**Kick-off: benchtop multimode microplate reader**

Our dealers sell to university and pharmaceutical laboratories that now use separate instruments for absorbance, fluorescence and luminescence. They want one premium reader. Measurement quality comes before cost, but waste is still waste. Plan for 600 a year.

**Measuring**
- Plates to ANSI/SLAS: footprint 127.76 x 85.48 mm, 96 or 384 wells, up to 20 mm tall. A filled plate weighs 0.3 kg; the hand setting it down adds 10 N.
- Absorbance and fluorescence excitation at any wavelength from 200 to 900 nm, emission from 300 to 750 nm, set in 1 nm steps. Bandwidth 14 nm at most, with a choice of 6 nm or less for excitation and absorbance.
- Fluorescence is read from above. Luminescence must work in a lit room.
- Two reagents can be added to the well being read, in fluorescence and luminescence. Users must be able to rinse whatever touches reagent.
- Plates held at 40 °C in rooms of 18 to 30 °C.

**Handling**
- The plate comes out at the front, at least 20 mm clear of the housing, and is back at a reading position within 5 s.
- At most 600 mm wide, 650 deep and 570 high, and 65 kg, so that two people can place it.
- It must withstand 100 N from a hand near the middle of the open plate carrier's front edge, and 100 N on top.
- It travels by ordinary freight.

**Supply and safety**
- 100 to 240 V through an IEC C14 inlet, 200 W at most; USB to the computer.
- IEC 61010-1. Opening any user door or cover must remove hazardous voltage and protect the detectors without relying on software.
- Dealers' engineers must be able to exchange drives and light sources without realigning optics.

We have machining, sheet-metal, assembly and calibration shops. Regular suppliers cover plastics, castings, springs, finishing, gears, optics, electronics, foam and standard components.

# The design

**What has to move**

Three measurements need optics above the plate and, for absorbance, a detector below it. I can move the optics over a still plate, or the plate under still optics. Moving optics means carrying a head above and a diode below in step, with fibres flexing at every well. I move the plate.

Fluorescence and luminescence could share a head. But luminescence is starved of light, and I want its photon counter looking straight down through a short lens path, not through a fibre. So there are two heads, 94 mm apart across the machine. The price is travel. A 384-well plate has well centres 103.5 mm apart end to end, so one head would need about 104 mm of cross travel; two need 198. Bringing the tray's priming cups under the luminescence tips takes it further, to +125. I set the range at -100 to +128. The carriage then passes the chamber wall with 5 mm to spare, and that fixes the body's width at 530.

Fore and aft, the last row of 384 wells needs 317.8 mm from the open position, so the tray travels 320. Fully out, the nest's rear edge is about 25 mm ahead of the housing.

**The stage**

Both axes use a NEMA 17 stepper, a 20-tooth pulley and a 2 mm pitch belt: 40 mm a turn, so 200 mm/s is 300 rpm. A 5 mm lead screw would need 2,400 rpm, where a small stepper has little torque left. The motor's 0.3 N m on a 6.37 mm radius gives 47 N, of which I count on 45. Carriage, tray and plate weigh about 3 kg, and 5 m/s² takes 15 N.

The hand on the open tray sizes the guides. From 100 N at x = 415 to the tray blocks at 220 is 195 mm, or 19.5 N m. The load is 20 mm off centre, so one size 9 block takes about 65%, 12.7 N m, against roughly 19 in catalogues. Beside the nest window the narrower strip of the 9 mm tray is 17 mm wide, 14 at a pin hole, and takes about 64% of the load: 5,440 N mm over 189 mm³ is 29 MPa. The tray blocks then stand almost over the front cross rail. That rail is size 12 with two blocks 47 mm apart, which hold the stage square. The carriage levers over it and pulls the rear rail up with 59 N. At a screw hole 275 mm from there, one 22 by 8 mm side strip takes about 65%: 10,500 N mm over 203 mm³ is 52 MPa.

A separate door motor would need its own driver and lead. Instead the tray pushes the door down against two torsion springs. They give 287 N mm when open; over a 12 mm lever that is 24 N, within the 45. Shut, 172 N mm remains to squeeze the foam, which takes 122. The tray creeps at 50 mm/s over the 30 mm in which the door swings.

**Wavelength without filters to swap**

Filters would be cheaper, but free choice of wavelength calls for gratings. A single stage leaks too much stray light for absorbance in the ultraviolet, so excitation and emission each get a double monochromator. Two separate grating drives would have to stay in step. I put both gratings on one upright shaft, in two stacked cells joined by relay mirrors and a middle slit.

With 1,200 lines/mm and 61.6° between the arms, wavelength is 1,432 nm times the sine of the grating's turn. Excitation turns from 7.2 to 45.2°, 180 to 1,015 nm; emission covers 255 to 865. A 0.9° stepper through a 100:1 worm moves the grating 0.009° a step, at most 0.22 nm. The worm locks itself, and a torsion spring keeps the wheel on one flank. The middle slit is 1.4 mm wide at about 8.7 nm/mm, which gives 12 nm. A wheel on the excitation side adds a 0.6 mm slit for 5 nm.

The cells are milled from aluminium blocks. At 1,200 lower cells a year a die casting is possible, but its bearing seats, dowel holes and slit faces would all still need machining. Bearings, slits and mirrors depend on those faces, so I keep them in one piece of metal. The cells, lids, grating shafts and mirror mounts are anodised black.

**A dark, warm room under a stiff deck**

An 8 mm aluminium base and an 8 mm optical deck stand apart on four turned posts. I could rest the deck on the chamber walls, but folded sheet would then bend the optics' foundation. The walls stop 2 mm short and foam closes the gap.

Two plates with 40 W foils heat the chamber from above and below. Its surface is about 0.62 m²; at 4 W/m²K and 22 K that loses 55 W, against 80 installed.

One 8 mm bridge carries both heads. Below it an arm lowers a sleeve at each head by 15 mm, on two rods and a lead-screw stepper. Over a standard plate the luminescence sleeve stops 0.65 mm above the wells, and its 3.4 mm aperture sees one well. The four dispensing tips ride on the same arm, so their aim follows the sleeves. Bought syringe pumps sit in the back wall of a bay behind the front cover. Each tip is held by its own line through a guide hose; the user undoes a finger-tight nut and draws it out to rinse.

**Skin, wiring and build**

The double-curved covers need bosses and closed seams, which vacuum forming cannot give in one piece. They are injection moulded in flame-retardant ABS, although 600 a year is a thin load for six moulds. Panels, bulkhead and roof beams are laser-cut steel, most of it folded, which needs no tooling of its own.

Seven of the nine boards stand on a bulkhead behind the optics; the other two sit at their photodiodes. One flat cable rolls with the carriage, and fibre bundles bend at 50 mm or more. The door and cover reeds lie in series on a wire that enables the lamp charger and both photomultipliers, so either one cuts them off whatever the software does.

Assembly runs upward: base, floor and stage, tray, chamber, deck and door; then the monochromators, trimmed on the bench and dowelled down; lamp, heads, pumps, boards and covers. Wheel motors come off from outside the cells on flanges, while the wheels stay. For freight, a 10 mm shoulder screw pins the carriage and a sleeve holds the tray.

**Check against the brief**

- Plates: met. The nest is 128.5 by 86.2 mm, and a 20 mm plate tops out at 147, under a door window at 151.5. Plate and hand press with 13 N, far below the 100 N worked out above.
- Wavelength range and 1 nm steps: met by geometry. Bandwidths of 12 and 5 nm are to be tested.
- Plate clear of the housing: met, 25 mm. Return: met, about 2.6 s of travel to the farthest well, plus ramps.
- Size: met, 530 wide, about 585 deep over the inlet and 512 high. Mass: 56 kg by estimate, to be weighed.
- Hand on the tray: met, with 52 MPa at most against a yield of about 240, though with the tray's own weight one tray block carries some 70% of its catalogue moment. On top, a roof beam's web alone sees 29 MPa, and its steel yields at 140 or more; the plastic between and beyond the beams is to be tested.
- 40 °C and freight: to be tested. IEC 61010-1: to be tested, spills included; a sill keeps liquid on the base plate away from the power supply.
- C14 inlet, 100 to 240 V and USB: met. 200 W: to be tested. Peaks stay under 7 A at 24 V, 168 W, only because idle axes hold at half current and the heaters pause while the pumps run.
- Fluorescence from above, reagents at both heads and rinsing: met in layout. Interlock: met in layout, but how fast the lamp's capacitor drains is to be tested. Service access: missed for the cross motor, whose shaft must drop 18 mm to leave the chamber floor and has 6; the base plate needs an opening with a lid under it. The rest is to be tested with a dealer, above all the motors of the sleeve drive and the luminescence filter wheel, whose screws sit under the bridge and inside the wheel's housing.
- Luminescence in a lit room: to be tested, and my main worry. The sliding gaps round the tip holders (0.5 mm) and the luminescence sleeve (0.2 mm) have no light seal, and the room above is vented. Seals there would drag on the arm. If the count rises with the room lights on, the vents need baffles, which aren't in the model yet.

Two more points stay open. The stage has no encoders, so lost steps show only at the next homing; I must settle whether a homing check after each plate is enough or encoders are needed. And apart from the lower lens, with its window and a sealed joint round it, and the bay, whose drip tray holds a whole bottle, only the power supply is guarded against a spill. The ways to the boards and the lamp's 600 V lead must be traced, and covers added where liquid arrives. Liquid could run along the base plate to the supply and its mains terminals, so a 12 mm sill of closed-cell foam is glued down round it. Two 100 ml bottles and a full plate hold about 240 ml. If all of that stood behind the chamber, on some 31,000 mm² of free plate, it would be 8 mm deep. What drips off the deck's rear edge lands 7 mm outside the sill. Cost is not yet worked out.

design.py (build123d, millimetres) builds the pieces and their assembly, and ends with product, the parts list, where each made piece names the folder of its shop programs. Its other words: bodies: what moves as one, the first standing still; joins: how the copies of a body hold; joints: a tree, each at 0 in the pose drawn; stops: copies that meet at the end of a range; couples: gears, screws, belts and cables; followers: pushed along until they touch; springs: their two ends; cables: drawn only; order: each copy with the way it comes from, and how far; show: about six seconds of the product at work; carries: the load of its use; yearly: how many are made in a year; spec: the ratings, loads, sizes and flows of such a product; drives: what moves each axis; tools: tool points with their payload; unit: two parts of one bought reducer or screw. Part 1 of 5:

FILE: design.py
"""Benchtop multimode microplate reader. The tray comes out toward +x; the left side faces -y."""
import functools
import math
from collections import defaultdict
from contextlib import contextmanager

from build123d import *


UP, DOWN, FRONT, BACK, RIGHT, LEFT = (0, 0, 1), (0, 0, -1), (1, 0, 0), (-1, 0, 0), (0, 1, 0), (0, -1, 0)
ACROSS = Plane((0, 0, 0), x_dir=RIGHT, z_dir=FRONT)
PITCH = {2.5: 0.45, 3: 0.5, 4: 0.7, 5: 0.8, 6: 1.0, 8: 1.25}
CLEAR = {2.5: 2.9, 3: 3.4, 4: 4.5, 6: 6.6}
CLINCH_HOLE = {3: 4.2, 4: 5.4}
PRESS, SLIP, LEAD = -0.01, 0.03, 0.4
JOURNAL = 0.005  # k5, for a ball bearing's bore
SHEET = 1.5


def square(a, b=None, centre=(0, 0)):
    """The corners of an a by b pattern."""
    return [(centre[0] + i * a / 2, centre[1] + j * (b or a) / 2) for i in (-1, 1) for j in (-1, 1)]


def polar(r, angle, centre=(0, 0)):
    return centre[0] + r * math.cos(math.radians(angle)), centre[1] + r * math.sin(math.radians(angle))


def pair(centre, pitch, angle=0):
    return [polar(s * pitch / 2, angle, centre) for s in (-1, 1)]


# ---- Skin
WALL, SHELL_WALL, LIP, DRAFT = 3.5, 4, 2.6, 1.0
Y_SIDE, Y_SEAM, SEAM, Y_INSET = 265, 225, 0.8, 253
X_FRONT, BOW, CROWN = 290, 10, 2
Z_SKIRT, Z_FASCIA, Z_COVER = 8, 15, 189
# The side profile at the seams, as the control points of five cubic curves: front, brow, top, rear corner, back.
PROFILE = [(280, -20), (281, 150), (279, 300), (274.5, 415), (273, 455), (250, 484), (208, 490), (60, 511), (-80, 516),
           (-235, 504), (-274, 501), (-290, 485), (-290, 450), (-290, 300), (-290, 150), (-290, -20)]  # rear half
# The same for the edge of the flat on each side.
FLAT = [(221, -20), (222, 150), (220, 290), (215.5, 400), (214.5, 425), (205, 435), (184, 438), (50, 457), (-75, 462),
        (-212, 451.5), (-225, 450.5), (-232, 443), (-232, 428), (-232, 300), (-232, 150), (-232, -20)]
DOME_WIDTH, RIDGE_R, BAND = 60, 5, 11
INSET_FRONT = [(214, -40), (209, 180), (187, 353)]
INSET_TOP = [(-44, 381), (-226, 388)]  # rear end
INSET_R, X_MID, INSET_LENGTH = 16, -10, 490
BROW_SEAM, BROW_GAP, BROW_LEAN = (257, 464.5), 2.6, 15
CURL = [(280, 164), (280, 177), (275, 183), (264, 184), (243, 186), (222, 188), (200, 190)]
X_SHELF = 262
OPENING_W, OPENING_Z, OPENING_R = 296, (91.5, 162), 8
STATUS_AT, STATUS_SIZE, X_STATUS = (-211, 139), (9, 5), 277
BOSS_D, RIB = {3: 8, 4: 9}, 1.4
SHELL_BOSSES = [(X_MID + s * dx, z) for s in (-1, 1) for dx, z in ((230, 60), (230, 300), (185, 412), (65, 425))]
# Two round holes at the top place a shell on its inset. The others are slots that point there, and take up the moulding's shrinkage.
SHELL_DATUM, SHELL_SLOT = (X_MID, SHELL_BOSSES[-1][1]), 7.5
FASCIA_BOSSES, FASCIA_HOLE = square(360, 105, (0, 97.5)), 4.9  # takes up the shrinkage, and still backs the inserts
TOP_BOSSES, TOP_PILLAR, KEYHOLE, SHOULDER = square(444, 220, (-18, 0)), 25, 9, 2
ROOF_BEAMS, BEAM_FLANGE, Z_RIBS = [X_MID + dx for dx in (-110, 0, 110)], 18, 495
Y_HINGE, X_ARM, ARM_T, ARM_SCREWS = 170, 268, 3, (375, 395)
COVER_AXIS, COVER_OPEN, FLAP_HOLES = (222, 461), 80, pair((0, 444), 16)
Z_LIP_PARTS, X_MAGNET, Y_MAGNET = 200, 268, 8  # the magnet faces one end of its reed, and sends 6 mT along it
# Two pot magnets draw the cover onto its buffers with about 9 N each; an arm, wound up by its hinge, springs back with 2.5 N.
Y_CATCH, CATCH, CATCH_GAP = 150, (10, 4.5), 0.4

# ---- Frame, all of it
Z_BASE, Z_FLOOR, Z_DECK, Z_ROOF = (18, 26), (78, 84), (168, 176), 455
X_BACK, X_WALL, Y_PLATE, X_DECK = -286, 270, 248, -212
FEET = square(490, 390, (-8, 0))
POSTS, POST_D = [(x, y) for x in (-198, 165) for y in (-234, 234)], 20
X_CHAMBER, Y_CHAMBER = (-173, 262), 216
WALL_LENGTH, WALL_FLANGE, WALL_SCREWS, Z_WALL_GROMMET = X_CHAMBER[1] - X_CHAMBER[0], 20, [(-150, -11), (150, -11)], 48
# The deck seats on its four posts alone. Walls and door frame end 2 under it, and foam closes the gap.
GASKET, Z_WALL_TOP, STEADY_PITCH, FRAME_SHOULDER = (WALL_LENGTH - 4, 12, 3), Z_DECK[0] - 2, 90, 12
WALL_HEAD = pair((0, WALL_SCREWS[0][1]), STEADY_PITCH)
WALLS = [Pos(sum(X_CHAMBER) / 2, Y_CHAMBER), Pos(sum(X_CHAMBER) / 2, -Y_CHAMBER) * Rot(Z=180), Pos(X_CHAMBER[0] - SHEET, 0) * Rot(Z=-90)]
HATCHWAY, HATCH_LAP, Z_WALL_HATCH, BAY_HATCH = (200, 70), 12, 116, (-40, 252)
HATCH_PITCH = tuple(side + HATCH_LAP for side in HATCHWAY)
WALL_HOLES, WALL_PINS = ([tuple((w * Pos(*p)).position)[:2] for w in WALLS for p in points] for points in (WALL_SCREWS, WALL_HEAD))
X_DOOR_FRAME = (X_CHAMBER[1] + X_WALL) / 2
FRAME_FOOT, FRAME_HEAD = [(X_DOOR_FRAME, y) for y in (-150, 0, 150)], pair((X_DOOR_FRAME, 0), STEADY_PITCH, 90)
Y_INSET_HEAD = 212
INSET_FOOT, INSET_HEAD = [(X_MID + dx, 238) for dx in (-130, 0, 130)], [(X_MID + dx, Y_INSET_HEAD) for dx in (-208, 208)]
BEAM_SCREWS = [(x, Y_INSET_HEAD) for x in ROOF_BEAMS]
X_BAY, X_LIP, Y_BAY, Y_ROOF = 185, 257.5, 245, 222
CATCH_SEATS = [(X_LIP + CATCH_GAP + CATCH[1], s * Y_CATCH, Z_LIP_PARTS) for s in (-1, 1)]
BAY_SCREWS = [(222, y) for y in (-180, -60, 12, 236)]
X_BULKHEAD = -187.5
BULKHEAD_SCREWS = [(-201, y) for y in (-200, -40, 60, 200)]
BULKHEAD_GROMMETS, GROMMET_HOLE = [(10, z) for z in (225, 290, 355)], 28
PANEL_SCREWS, Z_PANEL_HEAD = (-190, 0, 190), 442
FANS, FAN_PITCH = [(-130, 370), (130, 370)], 71.5
INLET_AT, USB_AT, PANEL_EARTH = (170, 80), (60, 250), (130, 60)
EARTH_POINTS = [(-262, y) for y in (148, 130, 112)]
SUPPLY_AT, SUPPLY_SIZE, SUPPLY_PITCH = (-240, -20), (30, 215, 115), 150
SUPPLY_SILL = (1, 5, 12)  # its gap round the supply, width and height

# ---- Stage
CROSS_RANGE, TRAY_TRAVEL = (-100, 128), 320  # at 125 the priming cups stand under the luminescence tips
Y_CENTRE = sum(CROSS_RANGE) / 2
# Profile rails: width, height, length, hole pitch; block length, width, total height, hole pattern, thread depth.
MGN12 = dict(w=12, h=8, length=325, pitch=25, long=45.4, wide=27, high=13, holes=(20, 20), depth=3.5, sink=4.5)
MGN9 = dict(w=9, h=6.5, length=380, pitch=20, long=40, wide=20, high=10, holes=(16, 15), depth=3, sink=3.5)
X_CROSS_RAILS, Y_TRAY_RAIL, X_TRAY_BLOCK = (-95, 225), 66, 220
X_TRAY_RAIL = X_TRAY_BLOCK - TRAY_TRAVEL / 2
BLOCK_PITCH = 47  # the front rail has two blocks, which bear the stage's yaw as a couple
CROSS_BLOCKS = [(X_CROSS_RAILS[0], 0), *((X_CROSS_RAILS[1], s * BLOCK_PITCH / 2) for s in (-1, 1))]
CROSS_RAIL_SCREWS = [(x, Y_CENTRE + d) for x in X_CROSS_RAILS for d in range(-150, 151, 50)]
TRAY_RAIL_SCREWS = [(X_TRAY_RAIL + d, y) for y in (-Y_TRAY_RAIL, Y_TRAY_RAIL) for d in (-180, -120, -60, 0, 60, 120, 180)]
CROSS_BLOCK_SCREWS = [p for centre in CROSS_BLOCKS for p in square(*MGN12["holes"], centre)]
TRAY_BLOCK_SCREWS = [p for y in (-Y_TRAY_RAIL, Y_TRAY_RAIL) for p in square(*MGN9["holes"], (X_TRAY_BLOCK, y))]
FLOOR_POSTS = [(x, y) for x in X_CROSS_RAILS for y in (Y_CENTRE - 170, Y_CENTRE + 170)]
Z_CARRIAGE = (Z_FLOOR[1] + MGN12["high"], Z_FLOOR[1] + MGN12["high"] + 8)
Z_TRAY = (Z_CARRIAGE[1] + MGN9["high"], Z_CARRIAGE[1] + MGN9["high"] + 9)
BUFFER, IDLER_H, RELEASE_POST = 8, 10.5, 17
CROSS_BUFFERS = [(X_CROSS_RAILS[1] + 11, end + s * (BLOCK_PITCH + MGN12["long"] + BUFFER) / 2) for end, s in zip(CROSS_RANGE, (-1, 1))]
TRAY_BUFFERS = [(X_TRAY_RAIL + s * (TRAY_TRAVEL + MGN9["long"] + BUFFER) / 2, Y_TRAY_RAIL + 9.5) for s in (-1, 1)]
NEMA17, NEMA11, PILOT = 31, 23, 22  # NEMA 17 and NEMA 11 faces: hole squares and pilot
SHAFT_17, SHAFT_11, MOTOR_SPACER = 24, 20, 6  # their catalogue shafts; the spacer keeps the cross motor's under the carriage
PULLEY_R, PULLEY_TEETH, BELT_BACK, BELT_W, BELT_RISE, PULLEY_BELT = 6.1, 20, 0.65, 6, 6.25, 9.7  # GT2, 2 mm pitch
BELT_TOOTH, JAW_GRIP = 0.75, 0.5  # the jaw plate squeezes the belt by the difference
CROSS_MOTOR, CROSS_IDLER, TRAY_MOTOR, TRAY_IDLER = (-50, 160), (-50, -140), (-147, -90), (243, -90)
X_CROSS_JAW, X_TRAY_JAW, JAW_LENGTH, JAW_PITCH, JAW_RISE = -62, 213, 24, 14, 9
CROSS_JAW_SCREWS = [(X_CROSS_JAW - 6, y) for y in (-7, 7)]
SENSOR_PITCH, SENSOR_H, FLAG_D = 19, 10.8, 3
CROSS_FLAG, TRAY_FLAG = (-26, 68), (208, 35)
CROSS_SENSOR, TRAY_SENSOR = (CROSS_FLAG[0], CROSS_FLAG[1] + CROSS_RANGE[1]), (TRAY_FLAG[0] - TRAY_TRAVEL, TRAY_FLAG[1])
CLIP_REACH, CLIP_RISE, CLIP_PILLAR = 10, 5, 30
BASE_CLIP, CARRIAGE_CLIP = ((TRAY_MOTOR[0] - CLIP_REACH, y) for y in (55, -45))
FLOOR_CABLE_HOLES, PLUG_HOLE = [(20, 11), (-2, 196), (250, -160)], 16  # passes a JST XH plug, 4-way

# ---- Tray
X_TRAY, Y_TRAY = (190, 423), 79
NEST, NEST_AT = (86.2, 128.5), (358, 2)  # ANSI/SLAS 1 microplate, 85.48 by 127.76
X_DATUM, Y_DATUM = NEST_AT[0] + NEST[0] / 2, NEST_AT[1] + NEST[1] / 2
TRAY_WINDOW, ADAPTER_RISE = (79, 120), 3
# The clamp pushes the plate's rear left corner so that the front pin, the lug and the forward side pin each take a third of
# its force or more. The rear side pin stands back and only leads the plate in.
DATUM_D, DATUM_LEAD, DATUM_ROUND, LEAD_ANGLE, Z_DATUM = 5, 0.8, 1, 30, 131.5
DATUM_PINS = [(X_DATUM + DATUM_D / 2, -42), (396, Y_DATUM + DATUM_D / 2), (330, Y_DATUM + DATUM_D / 2 + 0.3)]
LUG_AT, LUG, LUG_SEAT, LUG_LEAD = (X_DATUM + 4.5, 57), (9, 12), 2, 2.5
LOCK_THREAD, PARKED = (414, -9), -190
TRAY_HOLES = [((412, -32), 2.4), (LOCK_THREAD, 4), ((414, 1), 2.8), ((381, 73), 2.4)]
TRAY_NOTCH, TRAY_SIDE_SCREW = (341, 348), (293, -Y_TRAY, sum(Z_TRAY) / 2)
CUPS_AT, CUPS, CUP_PITCH, HOLDER, HOLDER_FLOOR = (361.5, -71), 8, 9, (81, 12, 19), 7
HOLDER_SCREWS = [(CUPS_AT[0] + d, CUPS_AT[1]) for d in (-18, 18)]
Z_ROOT, Z_RECESS = 144, 134
X_ROOT = 306  # 9 behind the nest, so that a plate laid too far back meets the guide's ramp first
ROOT = [(255, -79), (320, -79), (320, -66), (X_ROOT, -66), (X_ROOT, 44), (300, 44), (300, 62), (255, 62)]
ROOT_COVER = [(255, -79), (299, -79), (299, -10), (304, -2), (310, -2), (310, 44), (304, 44), (304, 62), (255, 62)]
COVER_FLANGE, COVER_SLOT, COVER_SMALL_SCREW = 8, ((296, -31), (296, 3)), (295, -71)
ROOT_SCREWS = [(263, 50), (300, 25), (263, -8)]
ROOT_COVER_SCREWS = [(294, -62), (294, -44), (266, -28), (266, 12)]
ROOT_FRONT_SCREW = (X_ROOT, -17, 139)
GUIDE_Y, GUIDE_SCREWS, FENCE_SCREWS = (46, 61), [(307, 50), (307, 57)], [(300, 67), (300, 74)]
X_FENCE = 311
CLAMP_AT, CLAMP_SWING, Z_CLAMP = (285, -25), 7, (127.5, 133.5)
LEVER = [(278, -18), (292, -18), (292, -52), (304, -57), (311.5, -61.5), (315, -66), (310, -70), (247, -65), (239, -73),
         (239, -95), (231, -95), (231, -68), (243, -56), (278, -53)]
CLAMP_STOP = polar(math.hypot(8.5, 20), CLAMP_SWING - math.degrees(math.atan2(20, 8.5)), CLAMP_AT)
CLAMP_SPRING = dict(x=(260, 281), y=-43, outer=5, wire=0.8, coils=12, free=26.5)  # 7 N on the plate's corner

# ---- Door
DOOR_AXIS, DOOR_SWING = (280, 103), 90
FLAP_W, FLAP_Z, FLAP_WALL = 292, (95.5, 160), 3
X_LINER, Y_LINER, Z_LINER, Z_LINER_FLOOR, Z_BOSS_SEAT = (286, 332), 138, (100, 111), 108.5, 106
FLAP_SCREWS = square(28, 256, (311, 0))
Y_LUG, Y_HINGE_BLOCK, KNUCKLE_R = (94, 106), (106.3, 122.3), 3
Y_FINGER, FINGER_SCREWS = -130, [(308, -119), (317, -119)]
Y_SKID, SKID_SCREWS = 73, [(298, 73), (316, 73)]
# The legs leave the top of the coil, so that opening the door winds it tighter. The two give 172 N mm when shut and 287 when open.
DOOR_SPRING = dict(wire=1.1, radius=2.3, turns=28, pitch=1.15, leg=14, legs=1, y=59.5, wound=225)
DOOR_PIN = 65
WINDOW_Y, WINDOW_Z = 134, (111, 151.5)
DOOR_SENSOR, DOOR_SENSOR_RISE = (258.4, Y_FINGER), 20

# ---- Optics, heaters and dispensers, all
X_READ, Y_READ, Y_LUMI = 74, -40, 54
PORT_PITCH, LENS_D, TUBE_D = 37, 18, 22
LENS_SEAT = LENS_D + 2 * SLIP
HEATER_AT, HEATER = (98, (Y_READ + Y_LUMI) / 2), (212, 340, 3)
HEATER_SCREWS = square(190, 324, HEATER_AT)
Z_LOWER_HEATER, Z_UPPER_HEATER = 89, 153
BOTTOM_HEAD, BOTTOM_FLANGE, COVER_GLASS = 18, 6, (20, 2)
DIODE, DIODE_ROOM = (16.5, 15, 2.2), (23, 17, 3)
AXES = [(X_READ, Y_READ), (X_READ, Y_LUMI)]
STATIONS = [Pos(*AXES[0]), Pos(*AXES[1]) * Rot(Z=180)]  # the tips come in from their +x
Z_BRIDGE, BRIDGE_POSTS = (214, 222), [(X_READ, Y_READ - 34), (165, Y_LUMI - 52), (165, Y_LUMI + 52), (62, Y_LUMI + 52)]
Z_HEAD, HEAD, CUBE, HEAD_SPIGOT = (Z_BRIDGE[1], Z_BRIDGE[1] + 30), 48, 20, 29
Z_BEAM = Z_HEAD[0] + 2 + CUBE / 2
SHIELD_MOTOR, SHIELD_TRAVEL, SHIELD_LEAD = (30, (Y_READ + Y_LUMI) / 2), 15, 2
GUIDE_RODS, ROD_D, BUSHING = pair(SHIELD_MOTOR, 44, 90), 6, (12, 19)  # LM6UU, one each side of the lead screw
Z_SHIELD_NOSE, Z_SHIELD_ARM, SHIELD_D, SHIELD_PLAY, ARM_W = 157, (198, 210), 26, 0.4, 24
SHIELD_FLAG = (X_READ + ARM_W / 2, SHIELD_MOTOR[1], Z_BRIDGE[0] - 8.5)
SHIELD_SENSOR = (SHIELD_FLAG[0] + 5.5, SHIELD_FLAG[1])
WELL_MASK, MASK_LENS = (3.4, 0.6), 15.5  # the aperture lies within one well of a 384 plate, ANSI/SLAS 4
BEAM_STOP = 8  # the light shield's bore; raised, it keeps the absorbance beam inside well, condenser and diode
# The tips ride with the shields and aim at the middle of that aperture, so the jets run alike over a plate of any height.
# Along a tip from its aim: the nozzle, the seat of its collar, the seat of its guide's fitting, and the holder's face.
TIP_AIM, TIP_ANGLE, TIP_SPREAD = Z_SHIELD_NOSE + WELL_MASK[1] / 2, 40, 10
TIP_NOZZLE, TIP_SEAT, TIP_PORT, TIP_FACE, TIP_D, TIP_COLLAR = 17, 34, 48, 49, 2, (2.5, 3)
JET_SLOT, JET_SPAN = 5, (3, 13)
X_HOLDER, Y_HOLDER, Z_HOLDER, HOLDER_PLAY, X_ARM_LUG = (8, 35.5), 11, Z_SHIELD_NOSE + 12.5, 0.5, 27
TIP_SCREW, TIP_SINK = (21, 0), 5
TIP_DOWELS = pair(TIP_SCREW, 15, 90)
# Each tip is pushed home by its line through a guide hose, from a port on the bay's wall, and is drawn out the same way.
GUIDE_D, GUIDE_FITTING, PORT_BLOCK_AT, PORT_BLOCK, PORT_SPACING = 6, (10, 16.5), (-26, 395), (90, 16, 20), 16
GUIDE_PORTS, PORT_BLOCK_SCREWS = [((k - 1.5) * PORT_SPACING, 0) for k in range(4)], pair((0, 0), PORT_BLOCK[0] - 12)
LINE_CLIPS = [(y, 431) for y in (125, 45)]
FILTER_R, FILTERS, FILTER_D = 40, 8, 25
LUMI_AT, LUMI, Z_LUMI, Z_FILTER_WHEEL = (X_READ + FILTER_R, Y_LUMI), 132, (Z_BRIDGE[1] + 23, Z_BRIDGE[1] + 29), Z_BRIDGE[1] + 6
LUMI_SCREWS = square(118, centre=LUMI_AT)
PMT_PITCH, MOTOR_GRIP = 22, 5
MONOS = {"excitation": (-115, -150), "emission": (-115, 150)}
GRATING_RANGE = {"excitation": [-23, 15], "emission": [-15, 12]}
# The gratings' own mounting: 61.6 degrees between the arms, 100 to the outer slits and 93 to the middle one. Each turns about
# its vertex and stays in focus from 200 to 1000 nm. The second stage retraces the first, so the middle slit sets the band, at 8.7 nm a mm.
DEVIATION, OUTER_ARM, MIDDLE_ARM, GRATING_TURN, GRATING, GRATING_R, GRATING_T = 61.6, 100, 93, -53, 32, 112, 5
MIRROR_REACH, MIRROR = 60, 16
CELL_X, CELL_Y, CELL_H, CELL_WALL, CELL_BEAM, PARTITION, LID, Y_LID = (-65, OUTER_ARM), (-86, 40), 66, 8, 38, 4, 10, 70
Z_FOCUS = CELL_BEAM + MIDDLE_ARM - MIRROR_REACH
MIRROR_RISE = CELL_BEAM - CELL_WALL
Z_CEILING = CELL_H + CELL_BEAM + MIRROR_RISE
Z_LID = Z_CEILING + LID
CELL_CORNERS = [(x, y) for x in (CELL_X[0] + 8, CELL_X[1] - 8) for y in (CELL_Y[0] + 8, CELL_Y[1] - 8)]
STACK_SCREWS, CELL_BOLTS, STACK_SINK, BOLT_SINK = CELL_CORNERS[::3], CELL_CORNERS[1:3], 7, 2
CELL_DOWELS = [(CELL_X[0] + 4, 10), (CELL_X[1] - 4, -60)]
MOUNT_DOWELS, MOUNT_SCREW, MOUNT_FOOT = (-20, 12), -13, 7
SHAFT_D, SPINE, SHAFT_POCKET, BAFFLE_D, Z_BAFFLE = (42, 40, 39), (-17, -11), 40, 54, (60, CELL_H - 0.5)
TRIM_SCREWS, TRIM_GAP, X_TRIM_WINDOW, TRIM_WINDOW = [(-8, -6), (8, -6), (0, 9)], 1, -14, 32
SELECTOR_R, SELECTOR_PLACES, X_SELECTOR, HUB_D, HUB_SCREW, FLANGE_PITCH = 20, 6, 80, 13, 7, 38
SLIT, LAMP_SLIT, MIDDLE_SLIT = (5, 1.2), (5, 0.8), (8, 1.4)  # the middle slit passes 12 nm
SLIT_R, WHEEL_SLITS, SHIM, SPINDLE_D, SPIGOT_D = 16, ((9, 4), (8, 0.6)), 0.5, 12, 6  # open, and 5 nm; the third place is dark
WORM_MODULE, WORM_D, WORM_LENGTH, WHEEL_TEETH, WHEEL_WIDTH, BACKLASH = 0.8, 12, 20, 100, 6, 0.12
WORM_LEAD, WORM_HELIX = math.pi * WORM_MODULE, math.degrees(math.atan(WORM_MODULE / WORM_D))
WHEEL_R = WORM_MODULE * WHEEL_TEETH / 2
Y_WORM, Z_WORM, CHEEK, X_WORM_MOTOR = WHEEL_R + WORM_D / 2, Z_LID + 23, (25, 33), 70
BRACKET_SCREWS, GRATING_FLAG = pair((0, Y_WORM + 16.5), 32), (30, -90)
WHEEL_SPRING = dict(wire=1, radius=10, turns=5, pitch=1.1, leg=22, legs=-1, free=90)  # 50 N mm keep the wheel on one flank of the worm
SPRING_TURN, SPRING_REACH = 246, 18
X_LAMP = (45, 105)
LAMP_SCREWS = square(40, 64, (sum(X_LAMP) / 2, MONOS["excitation"][1]))
PUMPS, Z_PUMP, SYRINGE_STROKE = (105, 180), 295, 30
PUMP_SCREWS, X_BOTTLE = square(37, 117, (0, 63.5)), 220.5
# Each valve joins its syringe to the bottle, to a tip at the read head or to one at the luminescence head: ports 1/4-28.
VALVE_AT, PORT_D, FITTING = (19, 0, 109), 6.35, (9.5, 12)
VALVE_PORTS = [(tuple(Vector(VALVE_AT) + Vector(way) * reach), way) for way, reach in ((RIGHT, 13.5), (LEFT, 13.5), (UP, 13))]
DRIP_TRAY, Y_DRIP_TRAY, DRIP_WALL, DRIP_DRAFT = (63, 212, 18), 124, 1.5, 5  # holds a whole bottle
LOCK_HOLE, LOCK_AT, LOCK_LENGTH, LOCK_HEAD = (LOCK_THREAD[0] + PARKED, LOCK_THREAD[1]), (-190, 260), 54, (14, 15)
# For shipping, a shoulder screw ISO 7379 10 x 100 goes down through deck and carriage into the floor; in use it stands in the bay.
CARRIAGE_LOCK, CARRIAGE_LOCK_AT, LOCK_PIN, LOCK_PIN_HOLE = (241, -54), (222, -160), (10, 100), 12
DECK_GROMMET = (-45, 10)

# ---- Boards: size, places on the bulkhead, and where their sockets stand
BOARD_T, STANDOFF, X_BOARD = 1.6, 10, X_BULKHEAD + SHEET - 10
BOARDS = {"Motor board": ((140, 54), [(-135, 415), (-135, 355), (-135, 295)]), "Lamp board": ((170, 64), [(-125, 225)]),
          "Control board": ((130, 76), [(145, 405)]), "Signal board": ((140, 70), [(140, 322)]), "Heater board": ((100, 54), [(145, 245)])}
PHOTO_BOARD = (46, 36)
SOCKETS = {
    "Motor board": {"power": (-61, 8), "bus": (-61, -8), **{f"motor {k}": (-30 + 36 * k, 20) for k in range(3)}, **{f"home {k}": (-30 + 36 * k, -21) for k in range(3)}},
    "Lamp board": {"power": (-75, 8), "bus": (-75, -8), "sync": (-58, -26), "lamp": (66, -8)},
    "Control board": {"power": (-46, 30), "fan 0": (-30, 30), "fan 1": (-18, 30), "pump 0": (2, 30), "pump 1": (22, 30), "usb": (44, 30),
                      "bus": (-42, -31), "door": (-18, -31), "cover": (0, -31), "status": (16, -31)},
    "Signal board": {"power": (-60, 8), "bus": (-60, -8), "diode 0": (-4, 29), "diode 1": (24, 29), "sync": (-42, -29), "tube 0": (-4, -29), "tube 1": (24, -29)},
    "Heater board": {"power": (-40, 8), "bus": (-40, -8), "heater 0": (0, 20), "heater 1": (24, 20)},
    "Photodiode board": {"signal": (0, -12)}}


def board_holes(name):
    (a, b), _ = BOARDS[name]
    return square(a - 10, b - 10)


# ---- Features that many pieces share

def at(point, way=UP, x=None):
    """A place whose z points the given way."""
    return Plane(point, x_dir=x, z_dir=way).location


def level(z, points):
    return [(x, y, z) for x, y in points]


def upright(x, points):
    return [(x, y, z) for y, z in points]


def block(x, y, z, radius=0, mode=Mode.ADD):
    """A block between three pairs of limits, its upright edges rounded."""
    with BuildSketch(Plane.XY.offset(z[0])) as plan:
        with Locations((sum(x) / 2, sum(y) / 2)):
            RectangleRounded(x[1] - x[0], y[1] - y[0], radius) if radius else Rectangle(x[1] - x[0], y[1] - y[0])
    extrude(plan.sketch, z[1] - z[0], mode=mode)


def prism(corners, span, plane=Plane.XY, radius=0, inside=0, mode=Mode.ADD):
    """An outline drawn out along the plane's normal; radius rounds its outer corners, inside its inner ones."""
    turn = [(b[0] - a[0]) * (c[1] - b[1]) - (b[1] - a[1]) * (c[0] - b[0]) for a, b, c in zip(corners[-1:] + corners, corners, corners[1:] + corners[:1])]
    sense = sum(a[0] * b[1] - b[0] * a[1] for a, b in zip(corners, corners[1:] + corners[:1]))
    with BuildSketch(plane.offset(span[0])) as shape:
        Polygon(*(corners if sense > 0 else corners[::-1]), align=None)
        for r, side in ((radius, 1), (inside, -1)):
            chosen = [v for v in shape.vertices() if any(t * sense * side > 0 and math.dist(p, (v.X, v.Y)) < 1e-4 for p, t in zip(corners, turn))]
            if r and chosen:
                fillet(chosen, r)
    extrude(shape.sketch, span[1] - span[0], dir=plane.z_dir, mode=mode)


def turned(profile, places=(Location(),), mode=Mode.ADD):
    """A profile of (radius, height) points revolved about z."""
    section = Face(Wire.make_polygon([(r, 0, z) for r, z in profile]))
    with Locations(*places):
        add(Solid.revolve(section, 360, Axis.Z), mode=mode)


def rod(d, z, places=(Location(),), mode=Mode.ADD):
    turned([(0, z[0]), (d / 2, z[0]), (d / 2, z[1]), (0, z[1])], places, mode)


def holes(points, way, *steps, lead=0, point=False):
    """Holes that enter faces which look the given way. steps: (diameter, depth), widest first."""
    d = steps[0][0]
    profile = [(0, 0), *([(d / 2 + lead, 0), (d / 2, -lead)] if lead else [(d / 2, 0)])]
    for (d, depth), after in zip(steps, [*steps[1:], None]):
        profile += [(d / 2, -depth), (after[0] / 2, -depth) if after else (0, -depth - point * d / 2 * math.tan(math.radians(20)))]
    turned(profile, [at(p, way) for p in points], Mode.SUBTRACT)


def tapped(points, way, m, depth):
    """Blind threads, drilled two pitches deeper."""
    holes(points, way, (m, depth), (round(m - PITCH[m], 2), depth + 2 * PITCH[m]), point=True)


def dowelled(points, way, d, depth):
    """Blind reamed holes."""
    holes(points, way, (d, depth), (round(d - 0.2, 1), depth + 1), point=True)


def countersunk(points, way, m, depth):
    """Seats for ISO 10642 heads."""
    holes(points, way, (CLEAR[m], depth), lead=(2.24 * m - CLEAR[m]) / 2 + 0.1)


def folded(path, t, span, plane, radius=None):
    """Bent sheet: path is one of its faces, and the metal lies to the left of it."""
    r, other = radius or t, inward(path, t)
    with BuildSketch(plane.offset(span[0])) as section:
        Polygon(*path, *other[::-1], align=None)
        for a, b, c, twin in zip(path, path[1:], path[2:], other[1:]):
            left = (b[0] - a[0]) * (c[1] - b[1]) > (b[1] - a[1]) * (c[0] - b[0])
            for corner, size in ((b, r + t * left), (twin, r + t * (not left))):
                fillet(section.vertices().sort_by_distance(corner)[0], size)
    extrude(section.sketch, span[1] - span[0], dir=plane.z_dir)


def inward(net, by):
    """A chain of points moved to its left."""
    legs = [Vector(b[0] - a[0], b[1] - a[1]).normalized() for a, b in zip(net, net[1:])]
    ways = [((a + b).normalized(), a) for a, b in zip(legs[:1] + legs, legs + legs[-1:])]
    return [(x - way.Y * by / way.dot(leg), z + way.X * by / way.dot(leg)) for (x, z), (way, leg) in zip(net, ways)]


# ---- Covers

def bow(y):
    """How much of the front's bow is left at y."""
    return 1 - (y / Y_SEAM) ** 2


def outline(net, y, closing=()):
    """The face across y inside a chain of cubic curves."""
    points = [Vector(x, y, z) for x, z in net]
    curves = [Edge.make_bezier(*points[k:k + 4]) for k in range(0, len(points) - 1, 3)]
    corners = [points[-1], *(Vector(x, y, z) for x, z in closing), points[0]]
    return Face(Wire(curves + [Edge.make_line(a, b) for a, b in zip(corners, corners[1:])]))


def bowed(section):
    """A body across the whole width, from a section that is drawn for a share of the bow."""
    with BuildPart() as body:
        loft([section(y, bow(y)) for y in (-Y_SEAM - 30, 0, Y_SEAM + 30)])
    return body.part


def bowed_prism(corners):
    return bowed(lambda y, share: Face(Wire.make_polygon([(x + BOW * share, y, z + CROWN * share * (z > 430)) for x, z in corners])))


@functools.cache
def hull(wall=0.0):
    """The body between the seams; with a wall, the room inside it."""
    return bowed(lambda y, share: outline([(x + BOW * share * (x > 100), z + CROWN * share * (z > 440)) for x, z in inward(PROFILE, wall)], y))


@functools.cache
def chin(wall=0.0):
    """The same for the fascia, which curls in under the front cover."""
    net = inward([*((CURL[0][0], z) for z in (-20, 40, 100)), *CURL], wall)
    return bowed(lambda y, share: outline([(x + BOW * share, z) for x, z in net], y, [(CURL[-1][0] - 5, -20)]))


@functools.cache
def cheek(wall=0.0):
    """The right side's body: a band beside the seam, a soft ridge, and a dome that runs out in the flat."""
    lean, steep, shallow = (math.radians(a) for a in (3, 48, 85))
    centre = (BAND * math.tan(lean) + RIDGE_R * math.cos(lean), Y_SEAM + BAND - RIDGE_R * math.sin(lean))
    ridge = lambda a, r: (centre[0] - r * math.cos(a), centre[1] + r * math.sin(a))
    start = ridge(steep, RIDGE_R)
    radius = (Y_SIDE - start[1]) / (math.sin(shallow) - math.sin(steep))
    dome = lambda a: (start[0] + radius * math.cos(steep) - (radius - wall) * math.cos(a), start[1] - radius * math.sin(steep) + (radius - wall) * math.sin(a))
    foot = ridge(lean, RIDGE_R - wall)
    stretches = [[(foot[0] - (foot[1] - y) * math.tan(lean), y) for y in (Y_SEAM - 2, foot[1])],
                 [ridge(lean + (steep - lean) * k / 3, RIDGE_R - wall) for k in range(4)],
                 [dome(steep + (shallow - steep) * k / 4) for k in range(5)]]
    between = lambda d: [(a + (c - a) * d / DOME_WIDTH, b + (e - b) * d / DOME_WIDTH) for (a, b), (c, e) in zip(PROFILE, FLAT)]
    with BuildPart() as body:
        for rows in stretches:
            loft([outline(between(d), y) for d, y in rows])
    return body.part


def boss(point, way, length, m=4, hole=None, seat=7, draft=0.6):
    """A drafted boss that runs from its face into the wall, cored with a straight seat for a heat-set insert. No fillet at its root"""
    r, bore, slope = BOSS_D[m] / 2, (hole or m + 1) / 2, math.tan(math.radians(draft))
    with BuildPart() as post:
        turned([(bore, 0), (r, 0), (r + slope * length, length), (bore - slope * (length - seat), length), (bore, seat)], [at(point, way)])
    return post.part


def rib(plane, length, height):
    """A drafted rib along the plane's x; its tip lies in the plane."""
    with BuildPart() as web:
        with BuildSketch(plane):
            Rectangle(length, RIB)
        extrude(amount=height, taper=-0.6)
    return web.part


def inset_window(y, grow):
    """The window of the side shell, across y."""
    (ax, az), (bx, bz), (cx, cz) = INSET_FRONT
    (dx, dz), (ex, ez) = INSET_TOP
    with BuildSketch(Plane.XZ.offset(-y)) as window:
        with BuildLine():
            ThreePointArc((ax + grow, az), (bx + grow, bz), (cx + grow, cz + grow))
            ThreePointArc((cx + grow, cz + grow), (dx, dz + grow), (ex - grow, ez + grow))
            Polyline((ex - grow, ez + grow), (ex - grow, az), (ax + grow, az))
        make_face()
        fillet([v for v in window.vertices() if v.Y > bz], INSET_R + grow)
    return window.sketch.face()


def between_seams(plane, length, depth):
    """The room between the two seams, drafted along the plane's normal; the plane's x runs across the front."""
    with BuildPart() as room:
        with BuildSketch(plane.offset(20)):
            Rectangle(2 * (Y_SEAM - SEAM), length)
        extrude(amount=-depth - 20, taper=0.6)
    return room.part


def brow_side(way, far):
    """All that lies before (1) or behind (-1) the seam in the brow."""
    (x, z), lean = BROW_SEAM, math.tan(math.radians(BROW_LEAN))
    x += way * BROW_GAP / 2
    return bowed_prism([(x + 60 * lean, z + 60), (x - 25 * lean, z - 25), *far])


@functools.cache
def side_shell_form():
    """Each cover is what lies inside its outer body and its trim, less its hollow."""
    slope = 20 * math.tan(math.radians(DRAFT))
    with BuildPart() as hollow:
        add(cheek(SHELL_WALL))
        loft([inset_window(Y_INSET, LIP), inset_window(Y_INSET + 20, LIP + slope)], mode=Mode.SUBTRACT)
        add([boss((x, Y_INSET, z), RIGHT, 20) for x, z in SHELL_BOSSES], mode=Mode.SUBTRACT)
    with BuildPart() as trim:
        prism([(Y_SEAM, Z_FASCIA), (Y_SEAM + 25, Z_SKIRT + 0.5), (Y_SIDE + 10, Z_SKIRT), (Y_SIDE + 10, 540), (Y_SEAM, 540)], (-320, 320), ACROSS)
        loft([inset_window(Y_INSET - 30, 2 * slope), inset_window(Y_INSET + 30, -slope)], mode=Mode.SUBTRACT)
    return cheek(), hollow.part, trim.part


@functools.cache
def front_cover_form():
    with BuildPart() as hollow:
        add(hull(WALL))
        add([boss((X_ARM, s * Y_HINGE, z), FRONT, 25) for s in (-1, 1) for z in ARM_SCREWS], mode=Mode.SUBTRACT)
        add([boss((X_LIP + BUFFER, s * Y_HINGE, Z_LIP_PARTS), FRONT, 25, seat=1) for s in (-1, 1)], mode=Mode.SUBTRACT)
        add(boss((X_MAGNET, Y_MAGNET, Z_LIP_PARTS), FRONT, 25, hole=6.1, seat=3), mode=Mode.SUBTRACT)
        add([boss(p, FRONT, 25, 3, seat=4, draft=1) for p in CATCH_SEATS], mode=Mode.SUBTRACT)
        add([rib(Plane((X_FRONT - 23 + BOW * bow(y), y, 305), UP, FRONT).offset(-3), 210, 25) for y in (-215, -70, 70, 215)], mode=Mode.SUBTRACT)
    with BuildPart() as trim:
        add(between_seams(Plane((280, 0, Z_COVER + 200), RIGHT, FRONT), 400, 60))
        add(brow_side(1, [(200, 400), (200, 150), (320, 150), (320, 525)]), mode=Mode.INTERSECT)
    return hull(), hollow.part, trim.part


@functools.cache
def top_cover_form():
    with BuildPart() as hollow:
        add(hull(WALL))
        add([boss(p, UP, 28) for p in level(Z_ROOF + TOP_PILLAR, TOP_BOSSES)], mode=Mode.SUBTRACT)
        add([rib(Plane((x - BEAM_FLANGE, 0, Z_RIBS), RIGHT, UP), 430, 20) for x in ROOF_BEAMS], mode=Mode.SUBTRACT)
    with BuildPart() as trim:
        add(between_seams(Plane((0, 0, 505), RIGHT, UP), 640, 60))
        add(brow_side(-1, [(-250, 440), (-270, Z_ROOF + 6), (-330, Z_ROOF + 6), (-330, 524)]), mode=Mode.INTERSECT)
    return hull(), hollow.part, trim.part


@functools.cache
def fascia_form():
    z_mid, high = sum(OPENING_Z) / 2, OPENING_Z[1] - OPENING_Z[0]
    with BuildPart() as hollow:
        add(chin(WALL))
        add([boss(p, FRONT, 20) for p in upright(X_WALL, FASCIA_BOSSES)], mode=Mode.SUBTRACT)
        with BuildSketch(ACROSS.offset(X_STATUS)):
            with Locations(STATUS_AT):
                RectangleRounded(17, 12, 2)
        extrude(amount=20, taper=-DRAFT, mode=Mode.SUBTRACT)
    with BuildPart() as trim:
        add(between_seams(Plane((280, 0, Z_FASCIA + 100), RIGHT, FRONT), 200, 30))
        add(bowed_prism([(250, 0), (320, 0), (320, 210), (X_SHELF, 210), (X_SHELF, 172), (250, 160)]), mode=Mode.INTERSECT)
        with BuildSketch(ACROSS.offset(X_FRONT + 2)):
            with Locations((0, z_mid)):
                RectangleRounded(OPENING_W, high, OPENING_R)
            with Locations(STATUS_AT):
                SlotOverall(*STATUS_SIZE)
        extrude(amount=-25, taper=-0.6, mode=Mode.SUBTRACT)
    return chin(), hollow.part, trim.part


@functools.cache
def door_flap_form():
    """Drawn shut."""
    with BuildPart() as hollow:
        add(chin(FLAP_WALL))
        add([boss((DOOR_AXIS[0] - Z_BOSS_SEAT + DOOR_AXIS[1], y, DOOR_AXIS[1] + x - DOOR_AXIS[0]), FRONT, 16, 3) for x, y in FLAP_SCREWS], mode=Mode.SUBTRACT)
    with BuildPart() as trim:
        with BuildSketch(ACROSS.offset(X_FRONT + 2)):
            with Locations((0, sum(FLAP_Z) / 2)):
                RectangleRounded(FLAP_W, FLAP_Z[1] - FLAP_Z[0], OPENING_R - 1)
        extrude(amount=-20, taper=DRAFT)
    return chin(), hollow.part, trim.part


def moulding(outside, hollow, trim):
    with BuildPart() as piece:
        add(outside)
        add(hollow, mode=Mode.SUBTRACT)
        add(trim, mode=Mode.INTERSECT)
    return piece.part


def make_right_shell():
    return moulding(*side_shell_form())


def make_left_shell():
    with BuildPart() as shell:
        mirror(make_right_shell(), Plane.XZ)
    return shell.part


def make_front_cover():
    return moulding(*front_cover_form())


def make_top_cover():
    return moulding(*top_cover_form())


def make_fascia():
    return moulding(*fascia_form())


def make_door_flap():
    return moulding(*door_flap_form())


def make_status_window():
    with BuildPart() as window:
        block((-7.5, 7.5), (-5, 5), (0, 2), 2)
    return window.part


def make_side_inset():
    """Drawn on the right."""
    low, high, ends = Z_BASE[0] - SHEET, Z_ROOF + SHEET, (X_MID - INSET_LENGTH / 2, X_MID + INSET_LENGTH / 2)
    with BuildPart() as inset:
        folded([(228, low), (Y_INSET, low), (Y_INSET, high), (203, high)], SHEET, ends, ACROSS)
        for x, s in zip(ends, (1, -1)):
            prism([(x, 420), (x + 28 * s, 448), (x + 28 * s, 470), (x, 470)], (-260, -200), Plane.XZ, mode=Mode.SUBTRACT)
            block(sorted((x, x + 16 * s)), (220, 260), (0, low + 8), mode=Mode.SUBTRACT)
        holes([(x, Y_INSET, z) for x, z in SHELL_BOSSES if z == SHELL_DATUM[1]], RIGHT, (CLEAR[4], SHEET))
        with BuildSketch(Plane.XZ.offset(-Y_INSET)):
            for x, z in (p for p in SHELL_BOSSES if p[1] < SHELL_DATUM[1]):
                with Locations((x, z)):
                    SlotOverall(SHELL_SLOT, CLEAR[4], rotation=math.degrees(math.atan2(z - SHELL_DATUM[1], x - SHELL_DATUM[0])))
        extrude(amount=SHEET, mode=Mode.SUBTRACT)
        holes(level(Z_BASE[0], INSET_FOOT) + level(high, INSET_HEAD), UP, (5.2, SHEET))
        holes(level(high, BEAM_SCREWS), UP, (CLINCH_HOLE[4], SHEET))
    return inset.part


def make_roof_beam():
    """Spans between the insets and bears a rib of the top cover."""
    low, web = Z_ROOF + SHEET, -BEAM_FLANGE / 2 - 1
    with BuildPart() as beam:
        folded([(web - BEAM_FLANGE, Z_RIBS - SHEET), (web, Z_RIBS - SHEET), (web, low), (BEAM_FLANGE / 2, low)], SHEET, (-Y_INSET_HEAD - 7, Y_INSET_HEAD + 7), Plane.XZ)
        holes(level(low + SHEET, both_sides([(0, Y_INSET_HEAD)])), UP, (5.2, SHEET))
    return beam.part


def make_rear_panel():
    with BuildPart() as panel:
        with BuildSketch(ACROSS.offset(X_BACK)):
            with Locations((0, (Z_BASE[0] - 3 + Z_ROOF + 4) / 2)):
                RectangleRounded(2 * (Y_SEAM - 1), Z_ROOF - Z_BASE[0] + 7, 3)
            for centre in FANS:
                for k in range(-4, 5):
                    with Locations((centre[0], centre[1] + 8 * k)):
                        SlotOverall(round(2 * math.sqrt(38 ** 2 - (8 * k) ** 2)), 5, mode=Mode.SUBTRACT)
                with Locations(*square(FAN_PITCH, centre=centre)):
                    Circle(CLEAR[4] / 2, mode=Mode.SUBTRACT)
            with Locations((-85, 107)), GridLocations(70, 12, 3, 9):  # none looks at the mains terminals
                SlotOverall(60, 5, mode=Mode.SUBTRACT)
            with Locations(INLET_AT):
                RectangleRounded(28.4, 48.4, 1, mode=Mode.SUBTRACT)  # IEC 60320 C14 inlet module
            with Locations(USB_AT):
                RectangleRounded(13, 12, 1, mode=Mode.SUBTRACT)  # USB type B
            with Locations(*pair(INLET_AT, 40), *pair(USB_AT, 26)):
                Circle(CLEAR[3] / 2, mode=Mode.SUBTRACT)
            with Locations(PANEL_EARTH, *((y, z) for y in PANEL_SCREWS for z in (sum(Z_BASE) / 2, Z_PANEL_HEAD))):
                Circle(CLEAR[4] / 2, mode=Mode.SUBTRACT)
        extrude(amount=-SHEET)
    return panel.part


def make_cover_arm():
    """A gooseneck that reaches round the nose of the top cover."""
    back = COVER_AXIS[0] - 1 - ARM_T
    with BuildPart() as arm:
        folded([(back, 453), (back, 407), (X_ARM - ARM_T, 407), (X_ARM - ARM_T, 366)], ARM_T, (-15, 15), Plane.XZ)
        holes([(X_ARM, 0, z) for z in ARM_SCREWS], FRONT, (5.2, ARM_T))
        holes(upright(back + ARM_T, FLAP_HOLES), FRONT, (CLINCH_HOLE[4], ARM_T))
    return arm.part


# ---- Frame and chamber

def plate_outline(rear):
    nose = [(X_WALL - 20, -Y_PLATE), (X_WALL, -Y_PLATE + 18), (X_WALL, Y_PLATE - 18), (X_WALL - 20, Y_PLATE)]
    return nose + rear + [(x, -y) for x, y in rear[::-1]]


def both_sides(points):
    return [(x, s * y) for x, y in points for s in (-1, 1)]


SUPPLY_SCREWS = pair(SUPPLY_AT, SUPPLY_PITCH, 90)


def make_base_plate():
    t = Z_BASE[1] - Z_BASE[0]
    with BuildPart() as base:
        prism(plate_outline([(X_BACK + 26, Y_PLATE), (X_BACK, Y_ROOF)]), Z_BASE)
        countersunk(level(Z_BASE[0], POSTS + FLOOR_POSTS), DOWN, 6, t)
        holes(level(Z_BASE[1], WALL_HOLES + FRAME_FOOT + SUPPLY_SCREWS), UP, (CLEAR[4], t))
        holes(level(Z_BASE[1], FEET), UP, (6, t))
        holes(level(Z_BASE[1], both_sides(INSET_FOOT) + EARTH_POINTS + [BASE_CLIP]), UP, (4, t))
        tapped([(X_BACK, y, sum(Z_BASE) / 2) for y in PANEL_SCREWS], BACK, 4, 10)
    return base.part


def post(length):
    with BuildPart() as piece:
        r = POST_D / 2
        turned([(0, 0), (r - 0.5, 0), (r, 0.5), (r, length - 0.5), (r - 0.5, length), (0, length)])
        tapped([(0, 0, length)], UP, 6, 14)
        tapped([(0, 0, 0)], DOWN, 6, 14)
    return piece.part


def make_deck_post():
    return post(Z_DECK[0] - Z_BASE[1])


def make_floor_post():
    return post(Z_FLOOR[0] - Z_BASE[1])


def make_chamber_floor():
    top, t = Z_FLOOR[1], Z_FLOOR[1] - Z_FLOOR[0]
    threads = CROSS_RAIL_SCREWS + CROSS_BUFFERS + HEATER_SCREWS + pair(CROSS_SENSOR, SENSOR_PITCH) + pair(DOOR_SENSOR, SENSOR_PITCH, 90) + pair((X_READ, Y_READ), PORT_PITCH)
    with BuildPart() as floor:
        block((-120, X_CHAMBER[1] - 0.5), (-Y_CHAMBER + 4, Y_CHAMBER - 4), Z_FLOOR, 3)
        holes(level(top, threads), UP, (3, t))
        holes(level(top, FLOOR_POSTS), UP, (CLEAR[6], t))
        holes(level(top, square(NEMA17, centre=CROSS_MOTOR)), UP, (CLEAR[3], t))
        holes(level(top, [CROSS_MOTOR, (X_READ, Y_READ)]), UP, (PILOT + 0.1, t))
        holes(level(top, FLOOR_CABLE_HOLES), UP, (PLUG_HOLE, t))
        holes(level(top, [CARRIAGE_LOCK]), UP, (8, t))
        with BuildSketch(Plane.XY.offset(top)):
            with Locations(CROSS_IDLER):
                SlotOverall(9, CLEAR[3], rotation=90)  # the idler slides here to tension the belt
        extrude(amount=-t, mode=Mode.SUBTRACT)
    return floor.part


def make_motor_spacer():
    with BuildPart() as spacer:
        block((-21, 21), (-21, 21), (0, MOTOR_SPACER), 4)
        holes([(0, 0, MOTOR_SPACER)], UP, (PILOT + 0.1, MOTOR_SPACER))
        holes(level(MOTOR_SPACER, square(NEMA17)), UP, (CLEAR[3], MOTOR_SPACER))
    return spacer.part


def hatchway(plane):
    """A hand hole in the sheet before the plane, with the holes of its four clinch nuts."""
    with BuildSketch(plane) as opening:
        RectangleRounded(*HATCHWAY, 10)
        with Locations(*square(*HATCH_PITCH)):
            Circle(CLINCH_HOLE[4] / 2)
    extrude(opening.sketch, SHEET, mode=Mode.SUBTRACT)


def make_hatch():
    with BuildPart() as hatch:
        with BuildSketch():
            RectangleRounded(*(side + 2 * HATCH_LAP for side in HATCHWAY), 4)
            with Locations(*square(*HATCH_PITCH)):
                Circle(CLEAR[4] / 2, mode=Mode.SUBTRACT)
        extrude(amount=SHEET)
    return hatch.part


def make_chamber_wall():
    """The side walls turn their flanges in and the rear wall out, so the corners close."""
    half = WALL_LENGTH / 2
    with BuildPart() as wall:
        folded([(-WALL_FLANGE, Z_BASE[1]), (SHEET, Z_BASE[1]), (SHEET, Z_WALL_TOP), (-WALL_FLANGE, Z_WALL_TOP)], SHEET, (-half, half), ACROSS)
        hatchway(Plane((0, 0, Z_WALL_HATCH), FRONT, RIGHT))
        holes(level(Z_BASE[1] + SHEET, WALL_SCREWS), UP, (CLINCH_HOLE[4], SHEET))
        holes(level(Z_WALL_TOP, WALL_HEAD), UP, (5, SHEET))  # the deck's pins steady it here
        holes([(0, SHEET, Z_WALL_GROMMET)], RIGHT, (GROMMET_HOLE, SHEET))
    return wall.part


def make_deck_gasket():
    long, wide, t = GASKET
    with BuildPart() as gasket:
        block((-long / 2, long / 2), (-wide / 2, wide / 2), (0, t))
        holes(level(t, pair((0, 0), STEADY_PITCH)), UP, (5.5, t))
    return gasket.part


def make_supply_sill():
    """A ring of closed-cell silicone foam, cut in one piece and glued down all round with silicone. It keeps a spill on the base plate from the power supply."""
    gap, wide, high = SUPPLY_SILL
    room = [side + 2 * gap for side in SUPPLY_SIZE[:2]]
    with BuildPart() as sill:
        block(*around((0, 0), [side + 2 * wide for side in room]), (0, high), 3)
        block(*around((0, 0), room), (0, high), mode=Mode.SUBTRACT)
    return sill.part

def make_optical_deck():
    top, t = Z_DECK[1], Z_DECK[1] - Z_DECK[0]
    on_monos = lambda points: [(x + u, y + v) for x, y in MONOS.values() for u, v in points]
    with BuildPart() as deck:
        prism(plate_outline([(X_DECK, Y_PLATE)]), Z_DECK)
        holes(level(top, POSTS), UP, (CLEAR[6], t))
        holes(level(top, FRAME_HEAD), UP, (5.3, t))
        holes(level(top, on_monos(CELL_BOLTS)), UP, (6, t))
        holes(level(top, on_monos(CELL_DOWELS) + WALL_PINS), UP, (4 + PRESS, t))
        holes(level(top, GUIDE_RODS), UP, (ROD_D + PRESS, t))
        holes(level(top, BRIDGE_POSTS + LAMP_SCREWS + BAY_SCREWS + BULKHEAD_SCREWS), UP, (4, t))
        holes(level(top, HEATER_SCREWS), UP, (3, t))
        holes(level(top, AXES), UP, (SHIELD_D + 1, t), lead=LEAD)  # the shields run clear of it
        holes(level(top, [LOCK_HOLE]), UP, (10, t))
        holes(level(top, [CARRIAGE_LOCK]), UP, (LOCK_PIN_HOLE, t))
        holes(level(top, [CARRIAGE_LOCK_AT]), UP, (8, t))
        holes(level(top, [DECK_GROMMET]), UP, (PLUG_HOLE, t))
        for (x, y), s in zip(AXES, (1, -1)):  # the tip holders slide in these
            block(sorted((x, x + s * (X_HOLDER[1] + HOLDER_PLAY))), (y - Y_HOLDER - HOLDER_PLAY, y + Y_HOLDER + HOLDER_PLAY), Z_DECK, 1, Mode.SUBTRACT)
    return deck.part


def heater_layer(margin, t, play):
    """One layer of a heater, with windows for the two optical axes."""
    with BuildPart() as layer:
        with BuildSketch():
            with Locations(HEATER_AT):
                RectangleRounded(HEATER[0] - margin / 2, HEATER[1] - 2 * margin, 6)
            with Locations(*(station * Pos(13, 0) for station in STATIONS)):
                SlotOverall(60 + play, 32 + play, mode=Mode.SUBTRACT)
            if not margin:
                with Locations(*HEATER_SCREWS):
                    Circle(CLEAR[3] / 2, mode=Mode.SUBTRACT)
            if t > HEATER[2]:
                with Locations(FLOOR_CABLE_HOLES[0]):
                    Circle(PLUG_HOLE / 2 + 3, mode=Mode.SUBTRACT)
        extrude(amount=t)
    return layer.part


def make_heater_plate():
    return heater_layer(0, HEATER[2], 0)


def make_lower_heater_plate():
    """Closed up to the bottom head, so that drips stay on a face that can be wiped through the door."""
    with BuildPart() as plate:
        block(*around(HEATER_AT, HEATER[:2]), (0, HEATER[2]), 6)
        holes(level(HEATER[2], AXES[:1]), UP, (TUBE_D + 0.6, HEATER[2]))
        holes(level(HEATER[2], HEATER_SCREWS), UP, (CLEAR[3], HEATER[2]))
    return plate.part


def make_heater_foil():
    return heater_layer(16, 0.5, 6)


def make_heater_foam():
    return heater_layer(16, 4, 6)


PORT_BLOCK_PLACE = at((X_BAY, *PORT_BLOCK_AT), FRONT, RIGHT)


def on_port_block(points, z=0):
    return [tuple((PORT_BLOCK_PLACE * Pos(x, y, z)).position) for x, y in points]


def make_port_block():
    """The guide hoses end at its back. In front, a finger-tight nut and ferrule hold each line with its tip pushed home."""
    high = PORT_BLOCK[2]
    with BuildPart() as ports:
        block(*around((0, 0), PORT_BLOCK[:2]), (0, high), 2)
        tapped(level(high, GUIDE_PORTS), UP, 6, 7)
        holes(level(high, GUIDE_PORTS), UP, (TIP_COLLAR[0] + 0.3, high))
        tapped(level(0, GUIDE_PORTS), DOWN, 5, 5)
        tapped(level(0, PORT_BLOCK_SCREWS), DOWN, 4, 8)
    return ports.part


def make_bay_liner():
    back, low = X_BAY - SHEET, Z_DECK[1]
    with BuildPart() as liner:
        folded([(210, Z_ROOF), (back, Z_ROOF), (back, low), (X_LIP, low), (X_LIP, 208)], SHEET, (-Y_BAY, Y_BAY), Plane.XZ)
        for s in (-1, 1):
            block((back - 1, 211), sorted((s * Y_ROOF, s * Y_BAY)), (Z_ROOF - 12, Z_ROOF), mode=Mode.SUBTRACT)
        holes(level(low + SHEET, BAY_SCREWS), UP, (CLEAR[4], SHEET))
        with BuildSketch(Plane.XY.offset(Z_ROOF)):
            for x, y in TOP_BOSSES[2:]:
                SlotCenterPoint((x - KEYHOLE / 2, y), (x, y), 5.8)
                with Locations((x - KEYHOLE, y)):
                    Circle(KEYHOLE / 2)
        extrude(amount=-SHEET, mode=Mode.SUBTRACT)
        holes(level(Z_ROOF, both_sides(INSET_HEAD[1:]) + HINGE_SCREWS), UP, (CLINCH_HOLE[4], SHEET))
        holes(upright(X_BAY, [(y + dy, Z_PUMP + z) for y in PUMPS for dy, z in PUMP_SCREWS]), FRONT, (CLEAR[3], SHEET))
        holes(level(low + SHEET, [LOCK_HOLE]), UP, (16, SHEET))
        holes(level(low + SHEET, [CARRIAGE_LOCK]), UP, (LOCK_PIN_HOLE + 6, SHEET))
        holes(level(low + SHEET, [CARRIAGE_LOCK_AT]), UP, (LOCK_PIN[0] + 1, SHEET))
        holes(on_port_block(GUIDE_PORTS), FRONT, (GUIDE_FITTING[0] + 1, SHEET))
        holes(on_port_block(PORT_BLOCK_SCREWS), FRONT, (CLEAR[4], SHEET))
        hatchway(Plane((back, *BAY_HATCH), RIGHT, FRONT))
        holes(upright(X_BAY, BAY_GROMMETS), FRONT, (GROMMET_HOLE, SHEET))
        holes(upright(X_BAY, [LOCK_AT, *LINE_CLIPS]), FRONT, (CLINCH_HOLE[4], SHEET))
        holes(upright(X_LIP, LIP_NUTS), FRONT, (CLINCH_HOLE[3], SHEET))
        with BuildSketch(ACROSS.offset(X_BAY)):
            with Locations(*((y, Z_PUMP + 63.5) for y in PUMPS)):
                RectangleRounded(28, 119, 2)
        extrude(amount=-SHEET, mode=Mode.SUBTRACT)
    return liner.part


HINGE_SCREWS = [(201, s * Y_HINGE + d) for s in (-1, 1) for d in (-9, 9)]
BAY_GROMMETS = [(Y_READ, 320)]
LIP_NUTS = [(y, Z_LIP_PARTS) for y in (-Y_HINGE, -8, 8, Y_HINGE)]


def board_place(y, z):
    """A board on the bulkhead, its parts toward the rear panel."""
    return at((X_BOARD, y, z), BACK, LEFT)


BOARD_POSTS = [tuple((board_place(*p) * Pos(*h)).position)[1:] for name, (_, places) in BOARDS.items() for p in places for h in board_holes(name)]


def make_bulkhead():
    front = X_BULKHEAD + SHEET
    with BuildPart() as bulkhead:
        folded([(X_DECK + 1, Z_DECK[1]), (front, Z_DECK[1]), (front, Z_ROOF), (X_BACK, Z_ROOF), (X_BACK, Z_PANEL_HEAD - 9)], SHEET, (-Y_ROOF, Y_ROOF), Plane.XZ)
        holes(level(Z_DECK[1] + SHEET, BULKHEAD_SCREWS) + level(Z_ROOF, TOP_BOSSES[:2]), UP, (CLEAR[4], SHEET))
        holes(level(Z_ROOF, both_sides(INSET_HEAD[:1])), UP, (CLINCH_HOLE[4], SHEET))
        holes([(X_BACK, y, Z_PANEL_HEAD) for y in PANEL_SCREWS], BACK, (CLINCH_HOLE[4], SHEET))
        holes(upright(front, BOARD_POSTS), FRONT, (CLINCH_HOLE[3], SHEET))
        holes(upright(front, BULKHEAD_GROMMETS), FRONT, (GROMMET_HOLE, SHEET))
    return bulkhead.part


def make_transport_lock():
    """For shipping it takes the place of the deck's plug and is screwed to the parked tray, which it holds along its rails; in use it is kept on the bay's wall. Its head is knurled."""
    r, head, top = 4.75, LOCK_HEAD[0] / 2, LOCK_LENGTH + LOCK_HEAD[1]
    with BuildPart() as lock:
        turned([(0, 0), (r - LEAD, 0), (r, LEAD), (r, LOCK_LENGTH), (head - LEAD, LOCK_LENGTH), (head, LOCK_LENGTH + LEAD), (head, top - LEAD), (head - LEAD, top), (0, top)])
        holes([(0, 0, top)], UP, (8, LOCK_HEAD[1]))
        holes([(0, 0, 0)], DOWN, (4.8, LOCK_LENGTH))
    return lock.part


def make_bottle_holder():
    """It drains into the drip tray."""
    with BuildPart() as holder:
        turned([(5, 0), (25, 0), (25.5, 0.5), (25.5, 29.5), (25, 30), (24, 30), (23.5, 29.5), (23.5, 7), (5, 7)])
    return holder.part


def drip_tray_form(inset=0.0):
    """The tray's outside; set in by its wall, the room inside it."""
    wide, long, high = DRIP_TRAY
    edge = 2 + inset
    with BuildPart() as form:
        with BuildSketch(Plane.XY.offset(high)):
            RectangleRounded(wide - 2 * edge, long - 2 * edge, 12 - edge)
        extrude(amount=inset - high, taper=DRIP_DRAFT)
        fillet(form.edges().group_by(Axis.Z)[0], 2 * DRIP_WALL - inset)
    return form.part


def make_drip_tray():
    """Lies between two of the bay's screws, under bottles, syringes and fittings, and lifts out to be emptied."""
    high = DRIP_TRAY[2]
    with BuildPart() as tray:
        block(*around((0, 0), DRIP_TRAY[:2]), (high - DRIP_WALL, high))
        add(drip_tray_form())
        add(drip_tray_form(DRIP_WALL), mode=Mode.SUBTRACT)
    return tray.part
